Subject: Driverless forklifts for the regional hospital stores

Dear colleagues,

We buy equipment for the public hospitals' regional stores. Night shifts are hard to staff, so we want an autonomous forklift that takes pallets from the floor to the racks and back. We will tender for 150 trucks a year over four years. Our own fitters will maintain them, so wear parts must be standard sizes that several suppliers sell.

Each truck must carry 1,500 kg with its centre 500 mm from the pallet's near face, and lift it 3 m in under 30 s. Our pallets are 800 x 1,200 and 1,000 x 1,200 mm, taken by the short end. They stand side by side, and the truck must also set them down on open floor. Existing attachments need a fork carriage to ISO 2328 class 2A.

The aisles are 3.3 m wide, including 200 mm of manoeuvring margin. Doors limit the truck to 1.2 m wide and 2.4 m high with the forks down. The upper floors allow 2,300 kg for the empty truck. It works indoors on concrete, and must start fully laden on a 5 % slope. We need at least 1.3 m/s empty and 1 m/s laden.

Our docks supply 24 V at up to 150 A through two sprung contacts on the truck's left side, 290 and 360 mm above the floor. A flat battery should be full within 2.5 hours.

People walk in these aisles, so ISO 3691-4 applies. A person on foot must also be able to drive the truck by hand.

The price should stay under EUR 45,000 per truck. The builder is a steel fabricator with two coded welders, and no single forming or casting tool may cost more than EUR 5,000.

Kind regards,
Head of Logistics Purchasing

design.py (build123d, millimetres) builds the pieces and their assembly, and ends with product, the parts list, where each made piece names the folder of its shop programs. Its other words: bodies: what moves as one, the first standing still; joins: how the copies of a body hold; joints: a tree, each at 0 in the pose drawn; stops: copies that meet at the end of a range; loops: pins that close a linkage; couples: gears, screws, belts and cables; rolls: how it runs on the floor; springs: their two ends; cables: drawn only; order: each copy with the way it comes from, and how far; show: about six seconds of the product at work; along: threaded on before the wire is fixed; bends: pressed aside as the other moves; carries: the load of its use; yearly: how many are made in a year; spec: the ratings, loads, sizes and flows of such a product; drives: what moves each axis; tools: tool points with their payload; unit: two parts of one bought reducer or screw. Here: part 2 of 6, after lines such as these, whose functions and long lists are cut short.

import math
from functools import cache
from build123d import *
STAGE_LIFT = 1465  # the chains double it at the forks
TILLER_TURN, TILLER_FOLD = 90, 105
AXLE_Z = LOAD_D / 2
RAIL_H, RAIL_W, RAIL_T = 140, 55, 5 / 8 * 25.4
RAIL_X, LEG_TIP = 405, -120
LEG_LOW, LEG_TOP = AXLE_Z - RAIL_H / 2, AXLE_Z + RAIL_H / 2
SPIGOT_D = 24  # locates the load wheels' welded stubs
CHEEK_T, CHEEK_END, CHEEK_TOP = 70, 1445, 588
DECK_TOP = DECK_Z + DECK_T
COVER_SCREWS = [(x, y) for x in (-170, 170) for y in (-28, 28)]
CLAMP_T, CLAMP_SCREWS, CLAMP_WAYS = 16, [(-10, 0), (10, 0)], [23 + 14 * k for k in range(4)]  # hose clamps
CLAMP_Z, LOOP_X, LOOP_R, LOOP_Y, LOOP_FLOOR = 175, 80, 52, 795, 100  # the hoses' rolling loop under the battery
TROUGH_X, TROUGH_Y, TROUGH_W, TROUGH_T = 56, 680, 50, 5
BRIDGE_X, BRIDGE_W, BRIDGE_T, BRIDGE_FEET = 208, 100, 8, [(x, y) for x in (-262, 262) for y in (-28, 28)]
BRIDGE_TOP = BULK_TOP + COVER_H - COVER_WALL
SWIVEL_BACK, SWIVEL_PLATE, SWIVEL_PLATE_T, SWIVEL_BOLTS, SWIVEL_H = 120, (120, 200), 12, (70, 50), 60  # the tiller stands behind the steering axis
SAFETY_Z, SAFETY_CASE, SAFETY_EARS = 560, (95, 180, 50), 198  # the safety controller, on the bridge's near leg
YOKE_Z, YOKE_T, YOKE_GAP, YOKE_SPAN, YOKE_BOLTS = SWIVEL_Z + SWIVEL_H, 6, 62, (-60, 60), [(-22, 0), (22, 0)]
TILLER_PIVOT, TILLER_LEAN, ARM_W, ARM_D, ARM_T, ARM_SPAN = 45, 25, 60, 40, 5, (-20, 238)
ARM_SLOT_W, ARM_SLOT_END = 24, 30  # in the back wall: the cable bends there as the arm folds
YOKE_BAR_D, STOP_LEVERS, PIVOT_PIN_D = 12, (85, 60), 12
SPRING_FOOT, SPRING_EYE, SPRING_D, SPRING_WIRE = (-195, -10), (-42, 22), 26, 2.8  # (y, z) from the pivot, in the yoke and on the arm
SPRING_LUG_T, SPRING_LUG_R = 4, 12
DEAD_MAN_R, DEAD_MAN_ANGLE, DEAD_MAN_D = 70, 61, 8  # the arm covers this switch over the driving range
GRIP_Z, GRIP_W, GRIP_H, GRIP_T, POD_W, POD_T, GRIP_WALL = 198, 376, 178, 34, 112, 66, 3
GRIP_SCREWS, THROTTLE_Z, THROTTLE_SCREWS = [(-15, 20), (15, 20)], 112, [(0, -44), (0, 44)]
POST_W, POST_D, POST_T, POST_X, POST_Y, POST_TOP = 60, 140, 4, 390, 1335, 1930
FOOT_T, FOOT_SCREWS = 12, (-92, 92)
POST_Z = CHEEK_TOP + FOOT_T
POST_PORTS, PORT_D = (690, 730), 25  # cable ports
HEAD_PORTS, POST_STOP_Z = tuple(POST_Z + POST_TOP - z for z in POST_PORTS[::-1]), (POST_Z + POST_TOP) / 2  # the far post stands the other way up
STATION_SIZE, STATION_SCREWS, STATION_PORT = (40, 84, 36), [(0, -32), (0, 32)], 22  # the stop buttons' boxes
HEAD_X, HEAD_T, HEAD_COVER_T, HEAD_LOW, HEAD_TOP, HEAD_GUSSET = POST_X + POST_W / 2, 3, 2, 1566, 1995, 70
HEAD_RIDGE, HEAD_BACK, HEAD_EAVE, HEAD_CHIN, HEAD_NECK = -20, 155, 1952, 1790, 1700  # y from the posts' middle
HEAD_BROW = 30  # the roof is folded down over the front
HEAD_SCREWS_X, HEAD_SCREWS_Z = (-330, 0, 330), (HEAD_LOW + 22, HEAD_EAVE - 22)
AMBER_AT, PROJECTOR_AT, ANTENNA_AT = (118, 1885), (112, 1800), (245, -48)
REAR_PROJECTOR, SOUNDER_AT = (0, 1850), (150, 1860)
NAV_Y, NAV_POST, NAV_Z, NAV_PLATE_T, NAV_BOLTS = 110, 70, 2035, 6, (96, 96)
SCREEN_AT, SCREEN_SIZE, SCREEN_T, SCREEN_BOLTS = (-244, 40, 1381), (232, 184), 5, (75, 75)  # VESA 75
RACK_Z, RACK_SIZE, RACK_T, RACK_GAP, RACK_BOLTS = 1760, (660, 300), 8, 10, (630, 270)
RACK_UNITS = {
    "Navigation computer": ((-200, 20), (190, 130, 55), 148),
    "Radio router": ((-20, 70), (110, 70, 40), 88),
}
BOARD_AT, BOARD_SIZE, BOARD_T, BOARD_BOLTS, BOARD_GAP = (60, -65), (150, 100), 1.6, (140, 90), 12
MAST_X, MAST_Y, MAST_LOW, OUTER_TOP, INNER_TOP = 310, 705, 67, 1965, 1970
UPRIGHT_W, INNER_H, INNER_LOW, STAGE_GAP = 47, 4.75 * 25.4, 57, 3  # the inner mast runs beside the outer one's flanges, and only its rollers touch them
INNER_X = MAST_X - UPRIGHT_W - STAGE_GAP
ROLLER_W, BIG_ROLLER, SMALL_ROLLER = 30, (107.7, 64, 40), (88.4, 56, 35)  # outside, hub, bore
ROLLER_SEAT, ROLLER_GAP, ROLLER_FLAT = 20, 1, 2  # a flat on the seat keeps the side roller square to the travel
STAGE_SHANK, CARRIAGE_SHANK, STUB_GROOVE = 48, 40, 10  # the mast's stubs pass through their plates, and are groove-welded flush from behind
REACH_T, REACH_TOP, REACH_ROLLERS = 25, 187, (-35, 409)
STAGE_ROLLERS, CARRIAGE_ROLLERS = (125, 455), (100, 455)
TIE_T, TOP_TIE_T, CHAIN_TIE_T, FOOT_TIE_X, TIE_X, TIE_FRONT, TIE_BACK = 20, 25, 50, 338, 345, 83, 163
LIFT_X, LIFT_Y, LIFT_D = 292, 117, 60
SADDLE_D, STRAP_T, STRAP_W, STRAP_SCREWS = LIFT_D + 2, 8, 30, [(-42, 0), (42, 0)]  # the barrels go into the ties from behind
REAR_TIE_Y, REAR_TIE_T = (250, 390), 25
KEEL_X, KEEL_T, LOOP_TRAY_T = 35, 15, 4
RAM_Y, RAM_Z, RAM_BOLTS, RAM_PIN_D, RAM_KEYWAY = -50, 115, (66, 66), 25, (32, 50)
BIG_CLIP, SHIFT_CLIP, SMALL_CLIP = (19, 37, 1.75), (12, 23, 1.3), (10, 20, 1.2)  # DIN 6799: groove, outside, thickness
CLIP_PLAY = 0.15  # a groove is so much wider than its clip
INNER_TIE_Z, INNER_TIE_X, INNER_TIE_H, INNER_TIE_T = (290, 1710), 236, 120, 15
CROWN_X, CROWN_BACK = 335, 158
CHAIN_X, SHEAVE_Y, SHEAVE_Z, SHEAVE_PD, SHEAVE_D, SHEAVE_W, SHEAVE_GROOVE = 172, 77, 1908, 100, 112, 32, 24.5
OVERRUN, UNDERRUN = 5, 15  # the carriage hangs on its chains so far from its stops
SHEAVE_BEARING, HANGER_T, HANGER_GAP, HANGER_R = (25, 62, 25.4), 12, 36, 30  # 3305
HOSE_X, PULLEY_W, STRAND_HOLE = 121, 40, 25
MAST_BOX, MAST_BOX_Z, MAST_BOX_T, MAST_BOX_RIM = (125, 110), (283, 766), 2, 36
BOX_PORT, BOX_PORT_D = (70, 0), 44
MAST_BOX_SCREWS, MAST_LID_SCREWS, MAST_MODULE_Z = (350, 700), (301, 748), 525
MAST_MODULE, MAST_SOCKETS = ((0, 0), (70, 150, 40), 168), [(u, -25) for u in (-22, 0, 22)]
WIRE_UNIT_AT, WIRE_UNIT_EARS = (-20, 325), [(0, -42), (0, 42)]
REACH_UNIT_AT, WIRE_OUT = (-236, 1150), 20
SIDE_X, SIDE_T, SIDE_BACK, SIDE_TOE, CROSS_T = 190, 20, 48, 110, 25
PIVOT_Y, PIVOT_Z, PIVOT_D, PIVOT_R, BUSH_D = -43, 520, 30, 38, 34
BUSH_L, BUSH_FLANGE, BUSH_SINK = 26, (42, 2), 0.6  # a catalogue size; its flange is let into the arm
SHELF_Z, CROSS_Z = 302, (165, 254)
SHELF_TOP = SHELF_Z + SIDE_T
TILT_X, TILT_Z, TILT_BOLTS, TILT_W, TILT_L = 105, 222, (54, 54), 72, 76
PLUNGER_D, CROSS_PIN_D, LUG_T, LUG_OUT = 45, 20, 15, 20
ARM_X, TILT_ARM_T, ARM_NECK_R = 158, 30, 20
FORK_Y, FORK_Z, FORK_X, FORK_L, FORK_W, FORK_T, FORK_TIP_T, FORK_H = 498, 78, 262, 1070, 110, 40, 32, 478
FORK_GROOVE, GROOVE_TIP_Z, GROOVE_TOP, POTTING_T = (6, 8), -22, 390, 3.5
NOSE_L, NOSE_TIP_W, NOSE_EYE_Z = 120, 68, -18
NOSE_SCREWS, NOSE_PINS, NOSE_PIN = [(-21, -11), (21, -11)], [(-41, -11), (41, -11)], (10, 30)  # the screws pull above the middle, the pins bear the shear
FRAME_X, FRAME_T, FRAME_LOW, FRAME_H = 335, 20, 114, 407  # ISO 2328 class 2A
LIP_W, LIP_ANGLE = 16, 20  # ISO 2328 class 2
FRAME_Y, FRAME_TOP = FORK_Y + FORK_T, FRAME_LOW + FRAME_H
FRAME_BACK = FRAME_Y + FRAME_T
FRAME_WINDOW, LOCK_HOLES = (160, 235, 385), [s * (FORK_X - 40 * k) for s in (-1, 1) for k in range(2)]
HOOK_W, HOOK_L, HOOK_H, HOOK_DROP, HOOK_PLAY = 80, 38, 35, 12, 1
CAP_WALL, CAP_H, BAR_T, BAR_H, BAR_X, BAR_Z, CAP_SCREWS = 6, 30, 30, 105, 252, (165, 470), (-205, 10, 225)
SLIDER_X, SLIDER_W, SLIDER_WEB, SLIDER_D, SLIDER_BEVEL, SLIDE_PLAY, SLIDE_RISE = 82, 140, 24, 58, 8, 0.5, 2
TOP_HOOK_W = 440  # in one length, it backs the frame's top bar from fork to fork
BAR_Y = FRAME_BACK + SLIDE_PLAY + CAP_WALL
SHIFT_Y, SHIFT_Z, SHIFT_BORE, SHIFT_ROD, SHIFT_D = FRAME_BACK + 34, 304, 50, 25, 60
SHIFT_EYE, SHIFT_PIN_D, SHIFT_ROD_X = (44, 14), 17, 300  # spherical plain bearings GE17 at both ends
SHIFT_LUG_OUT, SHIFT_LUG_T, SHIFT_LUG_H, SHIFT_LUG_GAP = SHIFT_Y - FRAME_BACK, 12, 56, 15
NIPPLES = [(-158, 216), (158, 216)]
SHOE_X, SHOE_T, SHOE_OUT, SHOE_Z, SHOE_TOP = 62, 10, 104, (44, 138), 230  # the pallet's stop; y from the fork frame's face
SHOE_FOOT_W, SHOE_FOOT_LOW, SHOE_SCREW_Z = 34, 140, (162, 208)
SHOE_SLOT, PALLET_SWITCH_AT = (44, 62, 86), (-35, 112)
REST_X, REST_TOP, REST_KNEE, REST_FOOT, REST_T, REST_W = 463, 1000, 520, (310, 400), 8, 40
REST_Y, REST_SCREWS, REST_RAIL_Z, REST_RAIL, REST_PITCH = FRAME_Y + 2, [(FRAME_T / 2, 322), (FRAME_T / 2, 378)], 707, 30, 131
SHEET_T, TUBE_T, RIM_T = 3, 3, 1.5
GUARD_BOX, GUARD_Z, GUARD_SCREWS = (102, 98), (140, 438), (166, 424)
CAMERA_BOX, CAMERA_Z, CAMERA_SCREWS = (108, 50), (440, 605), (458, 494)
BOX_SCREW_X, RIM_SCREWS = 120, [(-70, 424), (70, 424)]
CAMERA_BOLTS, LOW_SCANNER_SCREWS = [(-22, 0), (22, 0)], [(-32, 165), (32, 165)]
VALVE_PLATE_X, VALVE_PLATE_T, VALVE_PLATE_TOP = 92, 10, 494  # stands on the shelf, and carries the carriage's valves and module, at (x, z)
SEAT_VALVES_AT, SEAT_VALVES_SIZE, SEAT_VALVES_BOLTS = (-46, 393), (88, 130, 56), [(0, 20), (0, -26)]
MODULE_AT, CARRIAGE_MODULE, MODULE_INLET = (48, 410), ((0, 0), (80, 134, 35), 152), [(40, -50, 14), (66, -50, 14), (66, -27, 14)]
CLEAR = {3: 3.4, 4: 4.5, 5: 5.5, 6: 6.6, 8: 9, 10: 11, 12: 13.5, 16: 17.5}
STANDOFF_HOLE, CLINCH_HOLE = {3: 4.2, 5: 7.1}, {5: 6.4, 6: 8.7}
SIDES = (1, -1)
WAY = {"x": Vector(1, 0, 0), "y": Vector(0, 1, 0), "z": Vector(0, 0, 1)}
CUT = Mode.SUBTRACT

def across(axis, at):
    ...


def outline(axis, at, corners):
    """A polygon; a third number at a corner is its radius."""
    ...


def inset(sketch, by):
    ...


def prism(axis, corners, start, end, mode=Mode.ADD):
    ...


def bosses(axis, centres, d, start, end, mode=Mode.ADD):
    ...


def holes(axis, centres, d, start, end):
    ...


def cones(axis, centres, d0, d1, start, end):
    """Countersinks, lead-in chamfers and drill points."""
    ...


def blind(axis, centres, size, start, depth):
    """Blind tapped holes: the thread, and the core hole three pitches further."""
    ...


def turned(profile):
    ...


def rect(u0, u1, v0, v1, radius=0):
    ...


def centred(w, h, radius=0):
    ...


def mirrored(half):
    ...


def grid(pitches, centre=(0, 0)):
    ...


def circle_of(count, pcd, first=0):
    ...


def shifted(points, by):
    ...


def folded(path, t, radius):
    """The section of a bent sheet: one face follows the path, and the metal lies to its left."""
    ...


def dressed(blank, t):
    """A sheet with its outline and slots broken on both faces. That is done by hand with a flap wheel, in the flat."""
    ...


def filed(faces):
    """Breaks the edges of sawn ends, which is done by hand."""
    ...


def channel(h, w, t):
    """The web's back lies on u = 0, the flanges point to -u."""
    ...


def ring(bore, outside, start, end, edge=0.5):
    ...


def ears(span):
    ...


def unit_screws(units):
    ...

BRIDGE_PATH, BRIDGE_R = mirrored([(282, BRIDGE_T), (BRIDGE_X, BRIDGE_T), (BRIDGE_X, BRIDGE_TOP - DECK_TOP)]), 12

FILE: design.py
def make_tiller_bridge():
    high = BRIDGE_TOP - DECK_TOP
    with BuildPart() as bridge:
        prism("y", folded(BRIDGE_PATH, BRIDGE_T, BRIDGE_R), -BRIDGE_W / 2, BRIDGE_W / 2)
        holes("z", BRIDGE_FEET, CLEAR[10], 0, BRIDGE_T)
        holes("z", COVER_SCREWS, 6, high - BRIDGE_T, high)
        holes("x", shifted(ears(SAFETY_EARS), (0, SAFETY_Z - DECK_TOP)), 5, BRIDGE_X - BRIDGE_T, BRIDGE_X)
    return bridge.part


def make_swivel_plate():  # laps under the bridge
    (wide, long), tail = SWIVEL_PLATE, SWIVEL_BOLTS[1] / 2 + 15
    with BuildPart() as plate:
        prism("z", rect(-wide / 2, wide / 2, tail - long, tail, 12), -SWIVEL_PLATE_T, 0)
        holes("z", grid(SWIVEL_BOLTS), 6, -SWIVEL_PLATE_T, 0)
        holes("z", [(0, 0)], PORT_D, -SWIVEL_PLATE_T, 0)
    return plate.part


def leaning(point, angle):
    """A point of the arm as (y, z) from the pivot, when it leans forward by the angle."""
    return tuple(Vector(*point).rotate(Axis.Z, angle))[:2]


PARKED_STOP = leaning((-(ARM_D + YOKE_BAR_D) / 2, STOP_LEVERS[0]), TILLER_LEAN)  # the arm meets one bar parked and another folded
FOLDED_STOP = leaning(((ARM_D + YOKE_BAR_D) / 2, STOP_LEVERS[1]), TILLER_LEAN - TILLER_FOLD)
YOKE_BARS, YOKE_W = [PARKED_STOP, FOLDED_STOP, SPRING_FOOT], YOKE_GAP + 2 * YOKE_T
SPRING_HOOK = leaning(SPRING_EYE, TILLER_LEAN)
SPRING_L = round(math.dist(SPRING_FOOT, SPRING_HOOK) - YOKE_BAR_D / 2 - math.sqrt(SPRING_LUG_R ** 2 - (SPRING_D / 2 - SPRING_WIRE) ** 2 + (SPRING_LUG_T / 2) ** 2), 1)
DEAD_MAN_AT = leaning((0, DEAD_MAN_R), -DEAD_MAN_ANGLE)


def make_yoke_base():
    with BuildPart() as base:
        prism("z", rect(-YOKE_GAP / 2, YOKE_GAP / 2, *YOKE_SPAN), 0, YOKE_T)
        holes("z", YOKE_BOLTS, CLEAR[8], 0, YOKE_T)
        holes("z", [(0, 0)], PORT_D, 0, YOKE_T)
    return base.part


def make_yoke_cheek():
    front, back = SPRING_FOOT[0] - 15, FOLDED_STOP[0] + 18
    with BuildPart() as cheek:
        prism("x", [(front, -TILLER_PIVOT), (back, -TILLER_PIVOT, 20), (back, 55, 25), (PARKED_STOP[0] - 10, PARKED_STOP[1] + 24, 25), (front, SPRING_FOOT[1] + 15, 14)], 0, YOKE_T)
        holes("x", [(0, 0)], PIVOT_PIN_D, 0, YOKE_T)
        holes("x", YOKE_BARS, YOKE_BAR_D + 0.2, 0, YOKE_T)
        holes("x", [DEAD_MAN_AT], DEAD_MAN_D, 0, YOKE_T)  # M8 x 1
    return cheek.part


def make_yoke_bar():
    with BuildPart() as bar:
        bosses("x", [(0, 0)], YOKE_BAR_D, -YOKE_W / 2, YOKE_W / 2)
    return bar.part


def tiller_arm_blank():
    with BuildPart() as arm:
        prism("z", centred(ARM_W, ARM_D, 2 * ARM_T), *ARM_SPAN)
        prism("z", centred(ARM_W - 2 * ARM_T, ARM_D - 2 * ARM_T, ARM_T), *ARM_SPAN, CUT)
        holes("x", [(0, 0)], PIVOT_PIN_D + 0.2, -ARM_W, ARM_W)
        holes("y", shifted(GRIP_SCREWS, (0, GRIP_Z)), 5, 0, ARM_D)
    return arm.part


def make_tiller_arm():
    blank = tiller_arm_blank()
    with BuildPart() as arm:
        add(blank)
        prism("y", rect(-ARM_SLOT_W / 2, ARM_SLOT_W / 2, ARM_SPAN[0], ARM_SLOT_END), 0, ARM_D, CUT)
        holes("y", [(0, ARM_SLOT_END)], ARM_SLOT_W, 0, ARM_D)
    return arm.part


def make_spring_lug():
    out = -SPRING_EYE[0] - ARM_D / 2
    with BuildPart() as lug:
        prism("x", rect(-out, 0, -SPRING_LUG_R, SPRING_LUG_R), -SPRING_LUG_T / 2, SPRING_LUG_T / 2)
        bosses("x", [(-out, 0)], 2 * SPRING_LUG_R, -SPRING_LUG_T / 2, SPRING_LUG_T / 2)
        holes("x", [(-out, 0)], 11, -SPRING_LUG_T, SPRING_LUG_T)
    return lug.part


def make_tiller_spring():
    with BuildPart() as spring:
        turned(rect(SPRING_D / 2 - SPRING_WIRE, SPRING_D / 2, 0, SPRING_L))
    return spring.part


def grip_body(wall):
    """The tiller head's outside, or with a wall the room inside it."""
    half, grip, pod = GRIP_W / 2, GRIP_T / 2 - wall, POD_T / 2 - wall
    with BuildPart() as body:
        extrude(inset(outline("y", 0, mirrored([(30, 8, 14), (135, 26, 70), (half, 78, 70), (half, 156, 42), (30, GRIP_H - 2, 14)])), wall), grip, both=True)
        for side in SIDES:
            extrude(inset(outline("y", 0, [(side * 66, 90, 15), (side * 152, 90, 24), (side * 158, 133, 17), (side * 66, 146, 15)]), -wall), GRIP_T, both=True, mode=CUT)
        fillet([e for e in body.edges() if abs(abs(e.center().Y) - grip) < 0.01], 10 - wall)
        with BuildPart() as middle:
            extrude(inset(outline("y", 0, mirrored([(POD_W / 2 - 10, 0, 14), (POD_W / 2, 70, 60), (POD_W / 2, GRIP_H, 22)])), wall), pod, both=True)
            fillet([e for e in middle.edges() if abs(abs(e.center().Y) - pod) < 0.01], 9 - wall)
    return body.part


def make_tiller_head():
    outside, room, socket_top, face = grip_body(0), grip_body(GRIP_WALL), ARM_SPAN[1] - GRIP_Z, POD_T / 2
    with BuildPart() as head:
        add(outside)
        add(room, mode=CUT)
        prism("z", centred(ARM_W + 2 * GRIP_WALL + 1, ARM_D + 2 * GRIP_WALL + 1, 9), 1, socket_top + GRIP_WALL)  # socket for the arm
        bosses("y", GRIP_SCREWS, 12, ARM_D / 2 + 1, face - 1)
        bosses("y", shifted(THROTTLE_SCREWS, (0, THROTTLE_Z)), 10, face - 16, face - 1)
        prism("z", centred(ARM_W + 0.4, ARM_D + 0.4, 2 * ARM_T), 0, socket_top, CUT)
        prism("z", centred(40, 28, 6), 0, socket_top + GRIP_WALL, CUT)
        prism("y", shifted(centred(76, 72, 8), (0, THROTTLE_Z)), 0, POD_T, CUT)
        holes("y", GRIP_SCREWS, CLEAR[5], 0, POD_T)
        holes("y", shifted(THROTTLE_SCREWS, (0, THROTTLE_Z)), 3.3, face - 16, POD_T)
    return head.part


# ---- Gantry; y from the middle of the posts
HEAD_FRONT, SCREEN_PORT = -POST_D / 2, (SCREEN_AT[0] - 90, 30)
ROOF_SLOPE = (HEAD_TOP - HEAD_EAVE) / (HEAD_BACK - HEAD_RIDGE)


def make_gantry_foot():
    with BuildPart() as foot:
        prism("z", centred(CHEEK_T, 216, 6), 0, FOOT_T)
        holes("z", [(0, y) for y in FOOT_SCREWS], CLEAR[12], 0, FOOT_T)
    return foot.part


def make_gantry_post():
    with BuildPart() as post:
        prism("z", centred(POST_W, POST_D, 2 * POST_T), 0, POST_TOP - POST_Z)
        prism("z", centred(POST_W - 2 * POST_T, POST_D - 2 * POST_T, POST_T), 0, POST_TOP - POST_Z, CUT)
        holes("x", [(0, z - POST_Z) for z in POST_PORTS + HEAD_PORTS], PORT_D, -POST_W, 0)
        holes("y", [(0, POST_STOP_Z - POST_Z)], STATION_PORT, 0, POST_D)  # passes the stop station's plug
        holes("y", shifted(STATION_SCREWS, (0, POST_STOP_Z - POST_Z)), 5, 0, POST_D)
    return post.part


def make_head_front():
    inner = HEAD_X - POST_W
    with BuildPart() as front:
        prism("y", mirrored([(inner - HEAD_GUSSET, 0), (inner, -HEAD_GUSSET), (HEAD_X, -HEAD_GUSSET), (HEAD_X, HEAD_TOP - 2 * HEAD_T - HEAD_LOW)]), -HEAD_T, 0)
        holes("y", grid(RACK_BOLTS, (0, RACK_Z - HEAD_LOW)), STANDOFF_HOLE[5], -HEAD_T, 0)
    return front.part


def make_head_side():
    with BuildPart() as side:
        prism("x", shifted([(HEAD_FRONT - HEAD_T, HEAD_LOW), (POST_D / 2 + 2, HEAD_LOW), (POST_D / 2 + 2, HEAD_NECK), (HEAD_BACK + 2, HEAD_CHIN, 6),
            (HEAD_BACK + 2, HEAD_EAVE, 6), (HEAD_RIDGE, HEAD_TOP), (HEAD_FRONT - HEAD_T, HEAD_TOP, 3)], (0, -HEAD_LOW)), 0, HEAD_T)
        holes("x", shifted([AMBER_AT, PROJECTOR_AT], (0, -HEAD_LOW)), CLEAR[12], 0, HEAD_T)
    return side.part


def head_roof_blank():
    drop, brow = HEAD_EAVE - HEAD_TOP, HEAD_FRONT - 2 * HEAD_T
    with BuildPart() as roof:
        prism("x", folded([(HEAD_BACK, drop - 36), (HEAD_BACK, drop), (HEAD_RIDGE, 0), (brow, 0), (brow, -HEAD_BROW)], HEAD_T, HEAD_T), -HEAD_X, HEAD_X)
        holes("y", [(x, HEAD_SCREWS_Z[1] - HEAD_TOP) for x in HEAD_SCREWS_X], CLINCH_HOLE[5], HEAD_BACK - HEAD_T, HEAD_BACK)
        holes("z", [ANTENNA_AT], CLEAR[12], -HEAD_T, 0)
        with Locations(Plane((0, NAV_Y, -ROOF_SLOPE * (NAV_Y - HEAD_RIDGE)), z_dir=(0, ROOF_SLOPE, 1))):
            Cylinder(18, 4 * HEAD_T, mode=CUT)
    return roof.part


def make_head_roof():
    return dressed(head_roof_blank(), HEAD_T)


def make_head_floor():
    inner = HEAD_X - POST_W
    with BuildPart() as floor:
        prism("x", folded([(HEAD_FRONT, 0), (POST_D / 2, 0), (POST_D / 2, 36)], HEAD_T, HEAD_T), -inner, inner)
        holes("y", [(x, HEAD_SCREWS_Z[0] - HEAD_LOW) for x in HEAD_SCREWS_X], CLINCH_HOLE[5], POST_D / 2 - HEAD_T, POST_D / 2)
        holes("z", [SCREEN_PORT], PORT_D, 0, HEAD_T)
    return floor.part


def head_cover_blank():
    back, neck = HEAD_BACK + HEAD_COVER_T, POST_D / 2 + HEAD_COVER_T
    with BuildPart() as cover:
        prism("x", folded(shifted([(neck, HEAD_LOW + 6), (neck, HEAD_NECK), (back, HEAD_CHIN), (back, HEAD_EAVE - 6)], (0, -HEAD_LOW)), HEAD_COVER_T, 3), 1 - HEAD_X, HEAD_X - 1)
        holes("y", [(x, z - HEAD_LOW) for x in HEAD_SCREWS_X for z in HEAD_SCREWS_Z], CLEAR[5], 0, back)
        holes("y", shifted([REAR_PROJECTOR, SOUNDER_AT], (0, -HEAD_LOW)), CLEAR[12], HEAD_BACK, back)
        with BuildSketch(across("y", neck)):
            with Locations((0, 80)), GridLocations(130, 16, 4, 3):
                SlotOverall(100, 6)
        extrude(amount=-HEAD_COVER_T, dir=WAY["y"], mode=CUT)
    return cover.part


def make_head_cover():
    return dressed(head_cover_blank(), HEAD_COVER_T)


NAV_FOOT = HEAD_TOP - ROOF_SLOPE * (NAV_Y - HEAD_RIDGE)


def make_laser_post():
    with BuildPart() as post:
        prism("z", centred(NAV_POST, NAV_POST, 2 * TUBE_T), -20, NAV_Z - NAV_FOOT)
        prism("z", centred(NAV_POST - 2 * TUBE_T, NAV_POST - 2 * TUBE_T, TUBE_T), -20, NAV_Z - NAV_FOOT, CUT)
        split(bisect_by=Plane((0, 0, 0), z_dir=(0, ROOF_SLOPE, 1)), keep=Keep.TOP)
    return post.part


def make_laser_plate():
    with BuildPart() as plate:
        prism("z", centred(116, 116, 10), 0, NAV_PLATE_T)
        holes("z", grid(NAV_BOLTS), 5, 0, NAV_PLATE_T)
        holes("z", [(0, 0)], 36, 0, NAV_PLATE_T)
    return plate.part


def make_screen_plate():
    w, h = SCREEN_SIZE
    with BuildPart() as plate:
        prism("y", [(-w / 2, -h / 2), (w / 2, -h / 2, 6), (w / 2, h / 2, 6), (-w / 2, h / 2)], -SCREEN_T, 0)
        holes("y", grid(SCREEN_BOLTS), CLEAR[4], -SCREEN_T, 0)
    return plate.part


def make_equipment_plate():
    with BuildPart() as plate:
        prism("z", centred(*RACK_SIZE, 8), 0, RACK_T)
        holes("z", grid(RACK_BOLTS), CLEAR[5], 0, RACK_T)
        holes("z", unit_screws(RACK_UNITS), 5, 0, RACK_T)
        holes("z", grid(BOARD_BOLTS, BOARD_AT), STANDOFF_HOLE[3], 0, RACK_T)
    return plate.part


def make_interface_board():
    with BuildPart() as board:
        prism("z", centred(*BOARD_SIZE), 0, BOARD_T)
        holes("z", grid(BOARD_BOLTS), 3.2, 0, BOARD_T)
    return board.part


# ---- Reach carriage and mast; y from the middle of the uprights
def make_reach_plate():
    front, back = REACH_ROLLERS[0] - 50, REACH_ROLLERS[1] + 50
    with BuildPart() as plate:
        prism("x", [(front, MAST_LOW, 15), (back, MAST_LOW, 15), (back, REACH_TOP, 15), (RAIL_H / 2 - 10, REACH_TOP), (RAIL_H / 2 - 10, 268, 12),
            (10 - RAIL_H / 2, 268, 12), (front, 190, 20)], 0, REACH_T)
        holes("x", [(y, AXLE_Z) for y in REACH_ROLLERS], SPIGOT_D, 0, REACH_T)
    return plate.part


def outer_upright(screws):
    with BuildPart() as upright:
        prism("z", channel(RAIL_H, UPRIGHT_W, RAIL_T), 0, OUTER_TOP - MAST_LOW)
        filed(upright.faces().filter_by(Plane.XY))
        blind("x", shifted(screws, (0, -MAST_LOW)), 5, 0, -10)
    return upright.part


def make_encoder_upright():
    return outer_upright(shifted(WIRE_UNIT_EARS, WIRE_UNIT_AT))


MAST_BOX_HOLES = [(0, z) for z in MAST_BOX_SCREWS] + shifted(ears(MAST_MODULE[2]), (0, MAST_MODULE_Z))


def make_box_upright():
    return outer_upright(MAST_BOX_HOLES)


SADDLE_BACK = LIFT_Y + SADDLE_D / 2


def saddled_tie(t):
    """It is welded across the outer uprights' rear flanges, stands clear of the inner mast, and has a saddle for each lift barrel."""
    toe, step = MAST_X - UPRIGHT_W - 8, LIFT_X + STRAP_SCREWS[0][0] - 16
    prism("z", mirrored([(INNER_TIE_X + 6, TIE_FRONT, 20), (toe, RAIL_H / 2), (TIE_X, RAIL_H / 2, 5), (TIE_X, SADDLE_BACK), (step, SADDLE_BACK, 6), (step - 15, TIE_BACK, 15)]), 0, t)
    with BuildSketch() as saddles:
        with Locations(*((side * LIFT_X, SADDLE_BACK) for side in SIDES)):
            SlotCenterToCenter(SADDLE_D, SADDLE_D, rotation=90)
    extrude(saddles.sketch, t, mode=CUT)


TIE_PORTS = [(side * 222, LIFT_Y) for side in SIDES]
STRAND_Y, STRAND_CLAMP_X = SHEAVE_Y + SHEAVE_PD / 2, HOSE_X - sum(CLAMP_WAYS[2:]) / 2
REACH_EYE, LIFT_EYE = (REACH_UNIT_AT[0], LEG_TOP - WIRE_OUT), (MAST_X + WIRE_OUT - 2, WIRE_UNIT_AT[0])  # where the draw wires are screwed on


def make_foot_tie():
    with BuildPart() as tie:
        prism("z", mirrored([(FOOT_TIE_X, RAIL_H / 2, 3), (FOOT_TIE_X, TIE_BACK, 30)]), 0, TIE_T)
        holes("z", [(side * LIFT_X, LIFT_Y) for side in SIDES], CLEAR[12], 0, TIE_T)
        holes("z", TIE_PORTS, 56, 0, TIE_T)
    return tie.part


def make_mast_tie():
    with BuildPart() as tie:
        saddled_tie(TOP_TIE_T)
        holes("z", TIE_PORTS, 34, 0, TOP_TIE_T)
    return tie.part


def make_chain_tie():  # both chains pull up on it
    with BuildPart() as tie:
        saddled_tie(CHAIN_TIE_T)
        holes("z", [(side * CHAIN_X, STRAND_Y) for side in SIDES], CLEAR[16], 0, CHAIN_TIE_T)
        holes("z", [(side * HOSE_X, STRAND_Y) for side in SIDES], STRAND_HOLE, 0, CHAIN_TIE_T)
        blind("z", [(side * STRAND_CLAMP_X, STRAND_Y + u) for side in SIDES for u, _ in CLAMP_SCREWS], 6, CHAIN_TIE_T, -12)
        blind("y", [p for side in SIDES for p in shifted(STRAP_SCREWS, (side * LIFT_X, CHAIN_TIE_T / 2))], 8, SADDLE_BACK, -20)
    return tie.part


def make_cylinder_strap():  # shuts a saddle of the chain tie
    with BuildPart() as strap:
        prism("z", centred(2 * (TIE_X - LIFT_X), STRAP_W, 4), 0, STRAP_T)
        holes("z", STRAP_SCREWS, CLEAR[8], 0, STRAP_T)
    return strap.part


LOOP_BACK_X, LOOP_FRONT_X = LOOP_X + 2 * LOOP_R, LOOP_X + 4 * LOOP_R  # the clamps on the rear tie's two faces


def make_rear_tie():
    front, back = REAR_TIE_Y
    with BuildPart() as tie:
        prism("z", rect(-MAST_X, MAST_X, front, back), -REAR_TIE_T, 0)
        for x, y, depth in ((LOOP_FRONT_X, front, 12), (LOOP_BACK_X, back, -12)):
            blind("y", [p for side in SIDES for p in shifted(CLAMP_SCREWS, (side * x, CLAMP_Z - REACH_TOP))], 6, y, depth)
        blind("y", shifted([REACH_EYE], (0, -REACH_TOP)), 5, back, -12)
    return tie.part


def loop_tray_blank():
    inner, front, back, notch = TROUGH_X + TROUGH_W + 4, RAIL_H / 2 + 5, REACH_ROLLERS[1] + 40, (LIFT_X - 20, LIFT_Y + 20)
    with BuildPart() as tray:
        prism("z", [(inner, front, 10), (notch[0], front, 8), (*notch, 12), (MAST_X, notch[1]), (MAST_X, back), (inner, back, 10)], -LOOP_TRAY_T / 2, LOOP_TRAY_T / 2)
    return tray.part


def make_loop_tray():  # carries the moving half of the hoses' rolling loop
    return dressed(loop_tray_blank(), LOOP_TRAY_T)


def make_keel():
    under = REACH_TOP - REAR_TIE_T
    with BuildPart() as keel:
        prism("x", [(RAM_Y - 28, RAM_Z - 35, 25), (REAR_TIE_Y[1] - 20, RAM_Z - 35, 20), (REAR_TIE_Y[1] - 20, under), (REAR_TIE_Y[0], under), (REAR_TIE_Y[0], REACH_TOP),
            (RAIL_H / 2 + 20, REACH_TOP), (RAIL_H / 2 - 10, RAM_Z + 35, 15), (RAM_Y - 28, RAM_Z + 35, 25)], 0, KEEL_T)
        holes("x", [(RAM_Y, RAM_Z)], RAM_PIN_D, 0, KEEL_T)
        holes("z", [(KEEL_T / 2, RAM_Y)], 8, RAM_Z, REACH_TOP)
    return keel.part


def clip_pin(d, grip, clip, fit=-0.04, rim=4):
    """A headed pin with a groove for an E-clip DIN 6799 behind its grip."""
    r, head, groove, behind = (d + fit) / 2, d / 2 + rim, clip[0] / 2, -grip - clip[2] - CLIP_PLAY
    with BuildPart() as pin:
        turned([(0, 5), (head - 1, 5), (head, 4), (head, 0), (r, 0), (r, -grip), (groove, -grip), (groove, behind), (r, behind), (r, -grip - 5), (r - 1, -grip - 6),
            (0, -grip - 6)])
    return pin.part


REACH_GRIP, TILLER_GRIP, SHEAVE_GRIP = 2 * (KEEL_X + KEEL_T) + 1, YOKE_W + 0.8, CHAIN_X + HANGER_GAP / 2 + HANGER_T - HOSE_X + PULLEY_W / 2 + 0.6


def make_reach_pin():
    return clip_pin(RAM_PIN_D, REACH_GRIP, BIG_CLIP)


def make_sheave_pin():
    return clip_pin(RAM_PIN_D, SHEAVE_GRIP, BIG_CLIP, rim=2.5)


SHIFT_GRIP = SHIFT_LUG_GAP + 2 * SHIFT_LUG_T + 0.8


def make_shift_pin():
    return clip_pin(SHIFT_PIN_D, SHIFT_GRIP, SHIFT_CLIP)


def make_tiller_pivot():
    return clip_pin(PIVOT_PIN_D, TILLER_GRIP, SMALL_CLIP, 0.03)


REACH_ROLLER_X, STAGE_ROLLER_X, CARRIAGE_ROLLER_X = (back - RAIL_T - ROLLER_GAP - ROLLER_W for back in (RAIL_X, MAST_X, INNER_X))
# The roller, the collar's length, and the shank: its hole, its length and its bevel
REACH_STUB = (BIG_ROLLER, REACH_ROLLER_X - MAST_X - REACH_T, (SPIGOT_D, 14, 1))
STAGE_STUB = (BIG_ROLLER, STAGE_ROLLER_X - INNER_X, (STAGE_SHANK, RAIL_T, STUB_GROOVE))
CARRIAGE_STUB = (SMALL_ROLLER, CARRIAGE_ROLLER_X - SIDE_X - SIDE_T, (CARRIAGE_SHANK, SIDE_T, STUB_GROOVE))


def stub_blank(roller, collar, shank_):
    hole, length, bevel = shank_
    spigot, seat, hub, end = hole / 2 - 0.1, roller[2] / 2 + 0.01, roller[1] / 2 - 5, collar + ROLLER_SEAT - 0.5
    with BuildPart() as blank:
        turned([(0, -length), (spigot - bevel, -length), (spigot, bevel - length), (spigot, 0), (hub, 0), (hub, collar), (seat, collar), (seat, end - 1), (seat - 1, end), (0, end)])
    return blank.part


def roller_stub(roller, collar, shank_):
    bore, blank = roller[2], stub_blank(roller, collar, shank_)
    with BuildPart() as stub:
        add(blank)
        prism("z", rect(-bore, bore, bore / 2 - ROLLER_FLAT, bore), collar, collar + ROLLER_SEAT, CUT)
    return stub.part


def make_reach_stub():
    return roller_stub(*REACH_STUB)


def make_stage_stub():
    return roller_stub(*STAGE_STUB)


def make_carriage_stub():
    return roller_stub(*CARRIAGE_STUB)


CARRIAGE_STOPS = [(side * (INNER_H - RAIL_T) / 2, SIDE_TOE - UNDERRUN - 6.5) for side in SIDES]  # M8 cap screws in the flanges' toes
STAGE_HOLES = [(0, z - INNER_LOW) for z in STAGE_ROLLERS]


def inner_upright_blank():
    with BuildPart() as blank:
        prism("z", channel(INNER_H, UPRIGHT_W, RAIL_T), 0, INNER_TOP - INNER_LOW)
        filed(blank.faces().sort_by(Axis.Z)[:1])
        blind("x", shifted(CARRIAGE_STOPS, (0, -INNER_LOW)), 8, -UPRIGHT_W, 20)
        holes("x", STAGE_HOLES, SPIGOT_D, -RAIL_T, 0)
    return blank.part

def make_inner_upright():
    blank = inner_upright_blank()
    with BuildPart() as upright:
        add(blank)
        holes("x", STAGE_HOLES, STAGE_SHANK, -RAIL_T, 0)
    return upright.part


def make_inner_tie():
    with BuildPart() as tie:
        prism("y", rect(-INNER_TIE_X, INNER_TIE_X, 0, INNER_TIE_H, 8), 0, INNER_TIE_T)
    return tie.part


def make_mast_crown():
    gap = INNER_X - UPRIGHT_W
    with BuildPart() as crown:
        prism("z", mirrored([(gap, 0), (gap, -RAIL_H / 2 - 3, 4), (CROWN_X, -RAIL_H / 2 - 3, 8), (CROWN_X, CROWN_BACK, 25)]), 0, TOP_TIE_T)
        holes("z", [(side * LIFT_X, LIFT_Y) for side in SIDES], CLEAR[12], 0, TOP_TIE_T)
        blind("z", [LIFT_EYE], 5, 0, 12)
    return crown.part


def make_sheave_hanger():
    with BuildPart() as hanger:
        prism("x", [(-HANGER_R, INNER_TOP - SHEAVE_Z), (-HANGER_R, -HANGER_R, HANGER_R - 2), (HANGER_R, -HANGER_R, HANGER_R - 2), (HANGER_R + 20, INNER_TOP - SHEAVE_Z)],
            -HANGER_T / 2, HANGER_T / 2)
        holes("x", [(0, 0)], RAM_PIN_D, -HANGER_T, HANGER_T)
        holes("z", [(0, 0)], 6, -HANGER_R, 0)
    return hanger.part


def make_chain_sheave():
    half, seat, out, tread, floor = SHEAVE_W / 2, SHEAVE_BEARING[1] / 2 - 0.01, SHEAVE_D / 2, SHEAVE_PD / 2 - 7, -SHEAVE_BEARING[2] / 2
    flank = SHEAVE_GROOVE / 2
    with BuildPart() as sheave:
        turned([(27, -half), (out - 1, -half), (out, 1 - half), (out, -flank), (tread, -flank), (tread, flank), (out, flank), (out, half - 1), (out - 1, half),
            (seat + 1, half), (seat, half - 1), (seat, floor), (27, floor)])
    return sheave.part


SHEAVE_SPACER = (HANGER_GAP - SHEAVE_BEARING[2]) / 2 - 0.3


def make_sheave_spacer():
    with BuildPart() as spacer:
        turned(ring(RAM_PIN_D + 0.2, 34, 0, SHEAVE_SPACER, 0.3))
    return spacer.part


def make_hose_pulley():
    half, bore, out, tread = PULLEY_W / 2, RAM_PIN_D / 2 + 0.1, SHEAVE_D / 2, SHEAVE_PD / 2 - 6.5
    with BuildPart() as pulley:
        turned([(bore + 1, -half), (out - 1, -half), (out, 1 - half), (out, -15), (tread, -15), (tread, 15), (out, 15), (out, half - 1), (out - 1, half),
            (bore + 1, half), (bore, half - 1), (bore, 1 - half)])
    return pulley.part


def mast_box_blank():
    (deep, wide), (low, high), t = MAST_BOX, MAST_BOX_Z, MAST_BOX_T
    half = wide / 2 - 2 * t - 0.5  # the end flanges stop short of the side bends
    with BuildPart() as box:
        prism("y", folded([(deep - t, high - 30), (deep - t, high), (0, high), (0, low), (deep - t, low), (deep - t, low + 30)], t, t), -half, half)
        prism("z", folded([(MAST_BOX_RIM, wide / 2), (0, wide / 2), (0, -wide / 2), (MAST_BOX_RIM, -wide / 2)], t, t), low + 3 * t, high - 3 * t)
        holes("x", MAST_BOX_HOLES, CLEAR[5], 0, t)
        holes("x", [(0, z) for z in MAST_LID_SCREWS], CLINCH_HOLE[5], deep - 2 * t, deep)
        holes("z", [BOX_PORT], BOX_PORT_D, low, low + t)
    return box.part


def make_mast_box():
    return dressed(mast_box_blank(), MAST_BOX_T)


def mast_box_lid_blank():
    (deep, wide), (low, high), t = MAST_BOX, MAST_BOX_Z, MAST_BOX_T
    with BuildPart() as lid:
        prism("z", folded([(MAST_BOX_RIM + 1, -wide / 2), (deep, -wide / 2), (deep, wide / 2), (MAST_BOX_RIM + 1, wide / 2)], t, t), low, high)
        holes("x", [(0, z) for z in MAST_LID_SCREWS], CLEAR[5], deep - t, deep)
    return lid.part


def make_mast_box_lid():
    return dressed(mast_box_lid_blank(), MAST_BOX_T)


# ---- Lift carriage and tilt frame; y from the middle of the uprights
SIDE_SHOULDER = INNER_TOP - STAGE_LIFT - OVERRUN


def make_carriage_side():
    front, back, top = PIVOT_Y - PIVOT_R, PIVOT_Y + PIVOT_R, PIVOT_Z + PIVOT_R
    lobe, low, toe = CARRIAGE_SHANK / 2 + 18, CARRIAGE_ROLLERS[0] - CARRIAGE_SHANK / 2 - 16, INNER_H / 2 - 5
    with BuildPart() as side:
        prism("x", [(-toe, SIDE_TOE, 2), (-lobe, SIDE_TOE, 5), (-lobe, low, 25), (lobe, low, 25), (lobe, SIDE_TOE, 5), (toe, SIDE_TOE, 2), (toe, 340, 30), (SIDE_BACK - 6, 380, 30),
                    (SIDE_BACK - 6, SIDE_SHOULDER, 6), (back, SIDE_SHOULDER, 6), (back, top, 30), (front + 8, top, 30), (front + 8, 490, 20), (-toe, 440, 20)], 0, SIDE_T)
        holes("x", [(0, z) for z in CARRIAGE_ROLLERS], CARRIAGE_SHANK, 0, SIDE_T)
        holes("x", [(PIVOT_Y, PIVOT_Z)], PIVOT_D, 0, SIDE_T)
        holes("z", [(SIDE_T / 2, PIVOT_Y)], 8, PIVOT_Z, top)
    return side.part


def make_carriage_cross():
    (low, high), keels, nuts = CROSS_Z, KEEL_X + KEEL_T + 10, CHAIN_X - 22
    with BuildPart() as cross:  # it is notched for the keels, and its corners are cut down for the anchors' nuts
        prism("y", mirrored([(keels, low + UNDERRUN, 6), (keels, low, 6), (SIDE_X, low), (SIDE_X, high), (nuts, high, 10), (nuts, SHELF_Z)]), -CROSS_T, 0)
        holes("y", [p for side in SIDES for p in grid(TILT_BOLTS, (side * TILT_X, TILT_Z))], 8, -CROSS_T, 0)
    return cross.part


def make_carriage_shelf():
    with BuildPart() as shelf:
        prism("z", rect(-SIDE_X, SIDE_X, 0, SIDE_BACK), 0, SIDE_T)
        holes("z", [(side * CHAIN_X, SHEAVE_Y - SHEAVE_PD / 2) for side in SIDES], CLEAR[16], 0, SIDE_T)
    return shelf.part


def make_valve_plate():
    with BuildPart() as plate:
        prism("y", mirrored([(VALVE_PLATE_X, SHELF_TOP), (VALVE_PLATE_X, VALVE_PLATE_TOP, 4)]), -VALVE_PLATE_T, 0)
        holes("y", shifted(SEAT_VALVES_BOLTS, SEAT_VALVES_AT), 6, -VALVE_PLATE_T, 0)
        holes("y", shifted(ears(CARRIAGE_MODULE[2]), MODULE_AT), 5, -VALVE_PLATE_T, 0)
    return plate.part


TILT_SHAFT_D, CAP_SINK = PIVOT_D - 0.05, 15.4


def make_tilt_shaft():
    r, half = TILT_SHAFT_D / 2, SIDE_X + SIDE_T
    with BuildPart() as shaft:
        turned([(0, -half), (r - 1, -half), (r, 1 - half), (r, half - 1), (r - 1, half), (0, half)])
    return shaft.part


def make_tilt_bush():
    bore, seat, rim, top = PIVOT_D / 2 + 0.04, BUSH_D / 2 + 0.04, BUSH_FLANGE[0] / 2, BUSH_FLANGE[1] - BUSH_SINK
    end = top - BUSH_L
    with BuildPart() as bush:
        turned([(bore + 0.5, end), (seat - 0.5, end), (seat, end + 0.5), (seat, -BUSH_SINK), (rim, -BUSH_SINK), (rim, top), (bore + 0.5, top), (bore, top - 0.5),
            (bore, end + 0.5)])
    return bush.part


ARM_FACE = BAR_Y + BAR_T - MAST_Y


def tilt_arm(between_bars, flange_seat):
    """The upper bar's weld runs round the arm's top edge, and is ground into the neck's radius."""
    low, high = BAR_Z[0] + CAP_H + 4, BAR_Z[1] - CAP_H - 4
    neck, belly, back, top = ARM_FACE + 30, -18, PIVOT_Y + PIVOT_R, PIVOT_Z + PIVOT_R
    with BuildPart() as arm:
        prism("x", [(ARM_FACE, low), (ARM_FACE + 45, low, 20), (belly, 280, 40), (belly, 350, 60), (back, 410, 60), (back, top, 30), (neck, top, 30), (neck, high, ARM_NECK_R),
                    (ARM_FACE, high), *between_bars], 0, TILT_ARM_T)
        holes("x", [(PIVOT_Y, PIVOT_Z)], BUSH_D, 0, TILT_ARM_T)
        holes("x", [(PIVOT_Y, PIVOT_Z)], BUSH_FLANGE[0] + 1, *flange_seat)
    return arm.part


def make_tilt_arm():  # the side shift's cylinder passes through its notch
    floor, half = SHIFT_Y - MAST_Y + SHIFT_D / 2 + 5, SHIFT_D / 2 + 4
    return tilt_arm([(ARM_FACE, SHIFT_Z + half), (floor, SHIFT_Z + half, 15), (floor, SHIFT_Z - half, 15), (ARM_FACE, SHIFT_Z - half)],
        (TILT_ARM_T - BUSH_SINK, TILT_ARM_T))


def make_anchor_arm():  # its tongue between the bars carries that cylinder's lugs
    tip, low, high = FRAME_BACK - MAST_Y + 5, BAR_Z[0] + BAR_H + 3, BAR_Z[1] - BAR_H - 3
    return tilt_arm([(ARM_FACE, high), (tip, high, 5), (tip, low, 5), (ARM_FACE, low)], (0, BUSH_SINK))


def make_tilt_bar():
    with BuildPart() as bar:
        prism("y", rect(-BAR_X, BAR_X, -BAR_H, 0), 0, BAR_T)
        blind("z", [(x, BAR_T / 2) for x in CAP_SCREWS], 6, 0, -14)
        holes("y", [(-x, CAP_WALL - CAP_H / 2) for x in CAP_SCREWS], 6, 0, BAR_T)  # tapped through, for the strips on both sides
    return bar.part


def make_tilt_lug():
    half = CROSS_PIN_D / 2 + 0.15
    with BuildPart() as lug:
        prism("x", [(-LUG_OUT, -28), (half + 8, -28, 14), (half + 8, 18, 3), (half, 18, 3), (half, -18, 10), (-half, -18, 10), (-half, 22, 3), (-LUG_OUT, 28)],
            -LUG_T / 2, LUG_T / 2)
    return lug.part


def make_slide_strip():  # stock strip 30 x 6; three cover each bar's edge
    screws = [(x, 0) for x in CAP_SCREWS]
    with BuildPart() as strip:
        prism("z", centred(2 * BAR_X, CAP_H), 0, CAP_WALL)
        holes("z", screws, CLEAR[6], 0, CAP_WALL)
        cones("z", screws, CAP_SINK, CLEAR[6], CAP_WALL, CAP_WALL - (CAP_SINK - CLEAR[6]) / 2)
    return strip.part


# ---- Fork frame, forks and backrest
LIP_RISE = (FRAME_T - LIP_W) / math.tan(math.radians(LIP_ANGLE))
HOUSING_SCREWS = [(side * BOX_SCREW_X, z) for side in SIDES for z in GUARD_SCREWS + CAMERA_SCREWS]
SHOE_SCREWS = [(side * (SHOE_X + SHOE_FOOT_W / 2), z) for side in SIDES for z in SHOE_SCREW_Z]


def make_fork_frame():
    (half, low, high), locks = FRAME_WINDOW, [(x, LIP_W / 2 + 1) for x in LOCK_HOLES]
    with BuildPart() as frame:
        prism("x", [(0, FRAME_LOW), (LIP_W, FRAME_LOW), (FRAME_T, FRAME_LOW + LIP_RISE), (FRAME_T, FRAME_TOP - LIP_RISE), (LIP_W, FRAME_TOP), (0, FRAME_TOP)], -FRAME_X, FRAME_X)
        prism("y", rect(-half, half, low, high, 15), 0, FRAME_T, CUT)
        holes("y", HOUSING_SCREWS + LOW_SCANNER_SCREWS + NIPPLES, 6, 0, FRAME_T)
        blind("y", SHOE_SCREWS, 8, 0, 12)
        holes("z", locks, 8.5, FRAME_TOP, FRAME_TOP - 14)
        cones("z", locks, 8.5, 0, FRAME_TOP - 14, FRAME_TOP - 16.55)
        for side in SIDES:
            blind("x", REST_SCREWS, 10, side * FRAME_X, -side * 22)
    return frame.part


SLIDER_THROAT = BAR_T + 2 * (CAP_WALL + SLIDE_PLAY)


def slider_hook(width):
    with BuildPart() as hook:
        prism("x", rect(0, SLIDER_D, CAP_WALL - CAP_H, SLIDER_WEB), -width / 2, width / 2)
        prism("x", rect(0, SLIDER_THROAT, -CAP_H, 0), -width / 2, width / 2, CUT)
        prism("x", [(0, 0), (SLIDER_BEVEL, 0), (0, SLIDER_BEVEL)], -width / 2, width / 2, CUT)  # for a groove weld, dressed flush; fillets of 6 on the other sides
    return hook.part


def make_top_hook():  # the fork frame hangs on it
    return slider_hook(TOP_HOOK_W)


def make_slider_hook():  # two keep the frame on the lower bar
    return slider_hook(SLIDER_W)


def make_shift_lug():  # two make a clevis for each end of the side shift's cylinder
    half, tip = SHIFT_LUG_H / 2, SHIFT_EYE[0] / 2 - 2
    with BuildPart() as lug:
        prism("z", [(-SHIFT_LUG_OUT, -half), (tip, -tip, tip - 2), (tip, tip, tip - 2), (-SHIFT_LUG_OUT, half)], -SHIFT_LUG_T / 2, SHIFT_LUG_T / 2)
        holes("z", [(0, 0)], SHIFT_PIN_D, -SHIFT_LUG_T, SHIFT_LUG_T)
    return lug.part


def make_shoe_cheek():
    front, (low, high) = SHOE_T - SHOE_OUT, SHOE_Z
    with BuildPart() as cheek:
        prism("x", [(front, low), (0, low, 10), (0, SHOE_TOP), (-20, SHOE_TOP, 10), (front, high)], 0, SHOE_T)
    return cheek.part


def make_shoe_foot():  # the shoe comes off for attachments that span the frame's middle
    with BuildPart() as foot:
        prism("y", rect(0, SHOE_FOOT_W, SHOE_FOOT_LOW, SHOE_TOP), -SHOE_T, 0)
        holes("y", [(SHOE_FOOT_W / 2, z) for z in SHOE_SCREW_Z], CLEAR[8], -SHOE_T, 0)
    return foot.part


def make_shoe_face():  # the pallet butts on it
    half, low, high = SHOE_SLOT
    with BuildPart() as face:
        prism("y", rect(-SHOE_X, SHOE_X, *SHOE_Z, 3), 0, SHOE_T)
        prism("y", rect(-half, half, low, high, 6), 0, SHOE_T, CUT)
        holes("y", [PALLET_SWITCH_AT], 12, 0, SHOE_T)  # M12 x 1
    return face.part


HEEL_R = 20
GROOVE_PATH = [(-FORK_L - 10, GROOVE_TIP_Z), (FORK_T / 2, -FORK_T / 2), (FORK_T / 2, GROOVE_TOP)]


LOCK_AT = (0, FORK_T + LIP_W / 2 + 1)
HOOK_TOP, HOOK_LOW = FRAME_TOP - FORK_Z, FRAME_LOW - HOOK_PLAY / 2 - FORK_Z


def hook_section(z, way):
    """ISO 2328 class 2: a lip of 16 with a face at 20 degrees."""
    throat = LIP_W + HOOK_PLAY
    return [(FORK_T + u, z + way * v) for u, v in
            ((0, 0), (throat, 0), (throat + HOOK_DROP * math.tan(math.radians(LIP_ANGLE)), -HOOK_DROP), (HOOK_L, -HOOK_DROP), (HOOK_L, HOOK_H), (0, HOOK_H))]


def lead_groove():
    with BuildLine() as path:
        FilletPolyline(*GROOVE_PATH, radius=HEEL_R + FORK_T / 2)
    with BuildSketch(across("x", FORK_W / 2)) as groove:
        SlotArc(path.wire(), FORK_GROOVE[0])
    return groove.sketch


def make_fork():  # bought forged
    (pin_d, pin_l), groove = NOSE_PIN, lead_groove()
    with BuildPart() as fork:
        prism("x", [(-FORK_L, 0), (0, 0, HEEL_R), (0, FORK_H, 8), (FORK_T, FORK_H), (FORK_T, -FORK_T, 40), (-450, -FORK_T), (-FORK_L, -FORK_TIP_T)], -FORK_W / 2, FORK_W / 2)
        for z, way in ((HOOK_TOP, 1), (HOOK_LOW, -1)):
            prism("x", hook_section(z, way), -HOOK_W / 2, HOOK_W / 2)
        holes("z", [LOCK_AT], 12, HOOK_TOP, HOOK_TOP + HOOK_H)
        extrude(groove, -FORK_GROOVE[1], dir=WAY["x"], mode=CUT)
        holes("x", GROOVE_PATH[-1:], 12, FORK_W / 2 - 12, FORK_W / 2)  # M12 x 1, for the lead's socket
        blind("y", NOSE_SCREWS, 10, -FORK_L, 24)
        holes("y", NOSE_PINS, pin_d, -FORK_L, pin_l / 2 - FORK_L)
    return fork.part


def make_lead_potting():  # poured over the lead and struck off flush
    groove = lead_groove()
    with BuildPart() as potting:
        extrude(groove, -POTTING_T, dir=WAY["x"])
        prism("x", rect(-FORK_L, FORK_T, -FORK_T, GROOVE_TOP - 6), 0, FORK_W, Mode.INTERSECT)
    return potting.part


NOSE_PLAN = mirrored([(FORK_W / 2, 0), (FORK_W / 2, -35, 120), (NOSE_TIP_W / 2, -NOSE_L, 6)])
NOSE_SLOT, NOSE_SEAT, NOSE_SINK, NOSE_MOUTH, NOSE_THREAD = (7, 16), 24, 17, (22, 12), 40


def nose_blank():
    with BuildPart() as blank:
        prism("z", NOSE_PLAN, -FORK_TIP_T, 0)
    return blank.part


def make_fork_nose():
    (wide, deep), blank = NOSE_SLOT, nose_blank()
    with BuildPart() as nose:
        add(blank)
        holes("y", NOSE_SCREWS, CLEAR[10], -NOSE_L, 0)
        holes("y", NOSE_PINS, NOSE_PIN[0], -NOSE_PIN[1] / 2 - 1, 0)
        holes("y", NOSE_SCREWS, NOSE_SINK, -NOSE_L, -NOSE_SEAT)
        holes("y", [(0, NOSE_EYE_Z)], NOSE_MOUTH[0], -NOSE_L, NOSE_MOUTH[1] - NOSE_L)
        holes("y", [(0, NOSE_EYE_Z)], 12, -NOSE_L, NOSE_THREAD - NOSE_L)  # M12 x 1
        holes("y", [(0, NOSE_EYE_Z)], 11, -NOSE_L, 0)
        with BuildSketch(across("y", 0)):
            with Locations((FORK_W / 2, GROOVE_TIP_Z)):
                SlotCenterToCenter(FORK_W, wide)
        extrude(amount=-deep, dir=WAY["y"], mode=CUT)
    return nose.part


REST_PATH = mirrored([(FRAME_X + REST_T, REST_FOOT[0]), (FRAME_X + REST_T, REST_FOOT[1]), (REST_X, REST_KNEE), (REST_X, REST_TOP)])
REST_R, REST_BAR_W, REST_BAR_L = 18, 20, REST_TOP - REST_T - REST_RAIL_Z - REST_RAIL / 2


def make_backrest_hoop():
    with BuildPart() as hoop:
        prism("y", folded(REST_PATH, REST_T, REST_R), -REST_W / 2, REST_W / 2)
        holes("x", shifted(REST_SCREWS, (FRAME_Y - REST_Y, 0)), CLEAR[10], -FRAME_X - REST_T, FRAME_X + REST_T)
    return hoop.part


def make_backrest_rail():
    with BuildPart() as rail:
        prism("x", centred(REST_RAIL, REST_RAIL, TUBE_T + 1), REST_T - REST_X, REST_X - REST_T)
        prism("x", centred(REST_RAIL - 2 * TUBE_T, REST_RAIL - 2 * TUBE_T, 1), REST_T - REST_X, REST_X - REST_T, CUT)
        holes("z", [(0, 0)], 4.5, -REST_RAIL, 0)  # vent
    return rail.part


def make_backrest_bar():
    with BuildPart() as bar:
        prism("z", centred(REST_T, REST_BAR_W), 0, REST_BAR_L)
    return bar.part


def housing(size, span, screws):
    half, deep = size
    with BuildPart() as box:
        prism("z", folded(mirrored([(-BOX_SCREW_X - 14, -SHEET_T), (-half, -SHEET_T), (-half, -deep)]), SHEET_T, SHEET_T), *span)
        holes("y", [(side * BOX_SCREW_X, z) for side in SIDES for z in screws], CLEAR[6], -SHEET_T, 0)
    return box.part


def make_scanner_guard():
    blank = housing(GUARD_BOX, GUARD_Z, GUARD_SCREWS)
    with BuildPart() as guard:
        add(blank)
        holes("y", RIM_SCREWS, CLINCH_HOLE[5], -GUARD_BOX[1], 0)
    return guard.part


def make_guard_rim():
    half, deep = GUARD_BOX
    with BuildPart() as rim:
        prism("x", folded([(-CAMERA_BOX[1] - 1, 3), (-deep - RIM_T, 3), (-deep - RIM_T, -26)], RIM_T, RIM_T), 4 - half, half - 4)
        holes("y", shifted(RIM_SCREWS, (0, -GUARD_Z[1])), CLEAR[5], -deep - 2, -deep)
    return rim.part


def make_camera_housing():
    return housing(CAMERA_BOX, CAMERA_Z, CAMERA_SCREWS)


CAMERA_Y = -24


def make_camera_shelf():
    with BuildPart() as shelf:
        prism("z", rect(-BOX_SCREW_X - 4, BOX_SCREW_X + 4, -CAMERA_BOX[1] - 8, 12, 5), 0, SHEET_T)
        holes("z", shifted(CAMERA_BOLTS, (0, CAMERA_Y)), CLEAR[4], 0, SHEET_T)
        holes("z", [(0, CAMERA_Y)], 18, 0, SHEET_T)
    return shelf.part


# ---- Standard parts
HEADS = {3: (5.5, 2.5), 4: (7, 3), 5: (8.5, 4), 6: (10, 5), 8: (13, 6), 10: (16, 8), 12: (18, 10)}  # ISO 4762: head, key
BUTTONS = {5: (9.5, 2.75, 3), 6: (10.5, 3.3, 4)}  # ISO 7380: head, height, key


def hexagon(flats):
    return circle_of(6, flats / math.cos(math.pi / 6))


def shank(d, length):
    edge = max(d / 10, 0.6) if d > 4 else 0.4
    return [(0, -length), (d / 2 - edge, -length), (d / 2, edge - length), (d / 2, 0)]


@cache
def cap_screw(d, length):
    head, key = HEADS[d]
    with BuildPart() as screw:
        turned([*shank(d, length), (head / 2, 0), (head / 2, 0.9 * d), (head / 2 - 0.08 * d, d), (0, d)])
        prism("z", hexagon(key), 0.45 * d, d, CUT)
    return screw.part


@cache
def button_screw(d, length):
    head, high, key = BUTTONS[d]
    with BuildPart() as screw:
        turned([*shank(d, length), (head / 2, 0), (head / 2, 0.15 * high), (0.36 * head, 0.72 * high), (0.2 * head, high), (0, high)])
        prism("z", hexagon(key), 0.4 * high, high, CUT)
    return screw.part


def plain(profile):
    with BuildPart() as part:
        turned(profile)
    return part.part
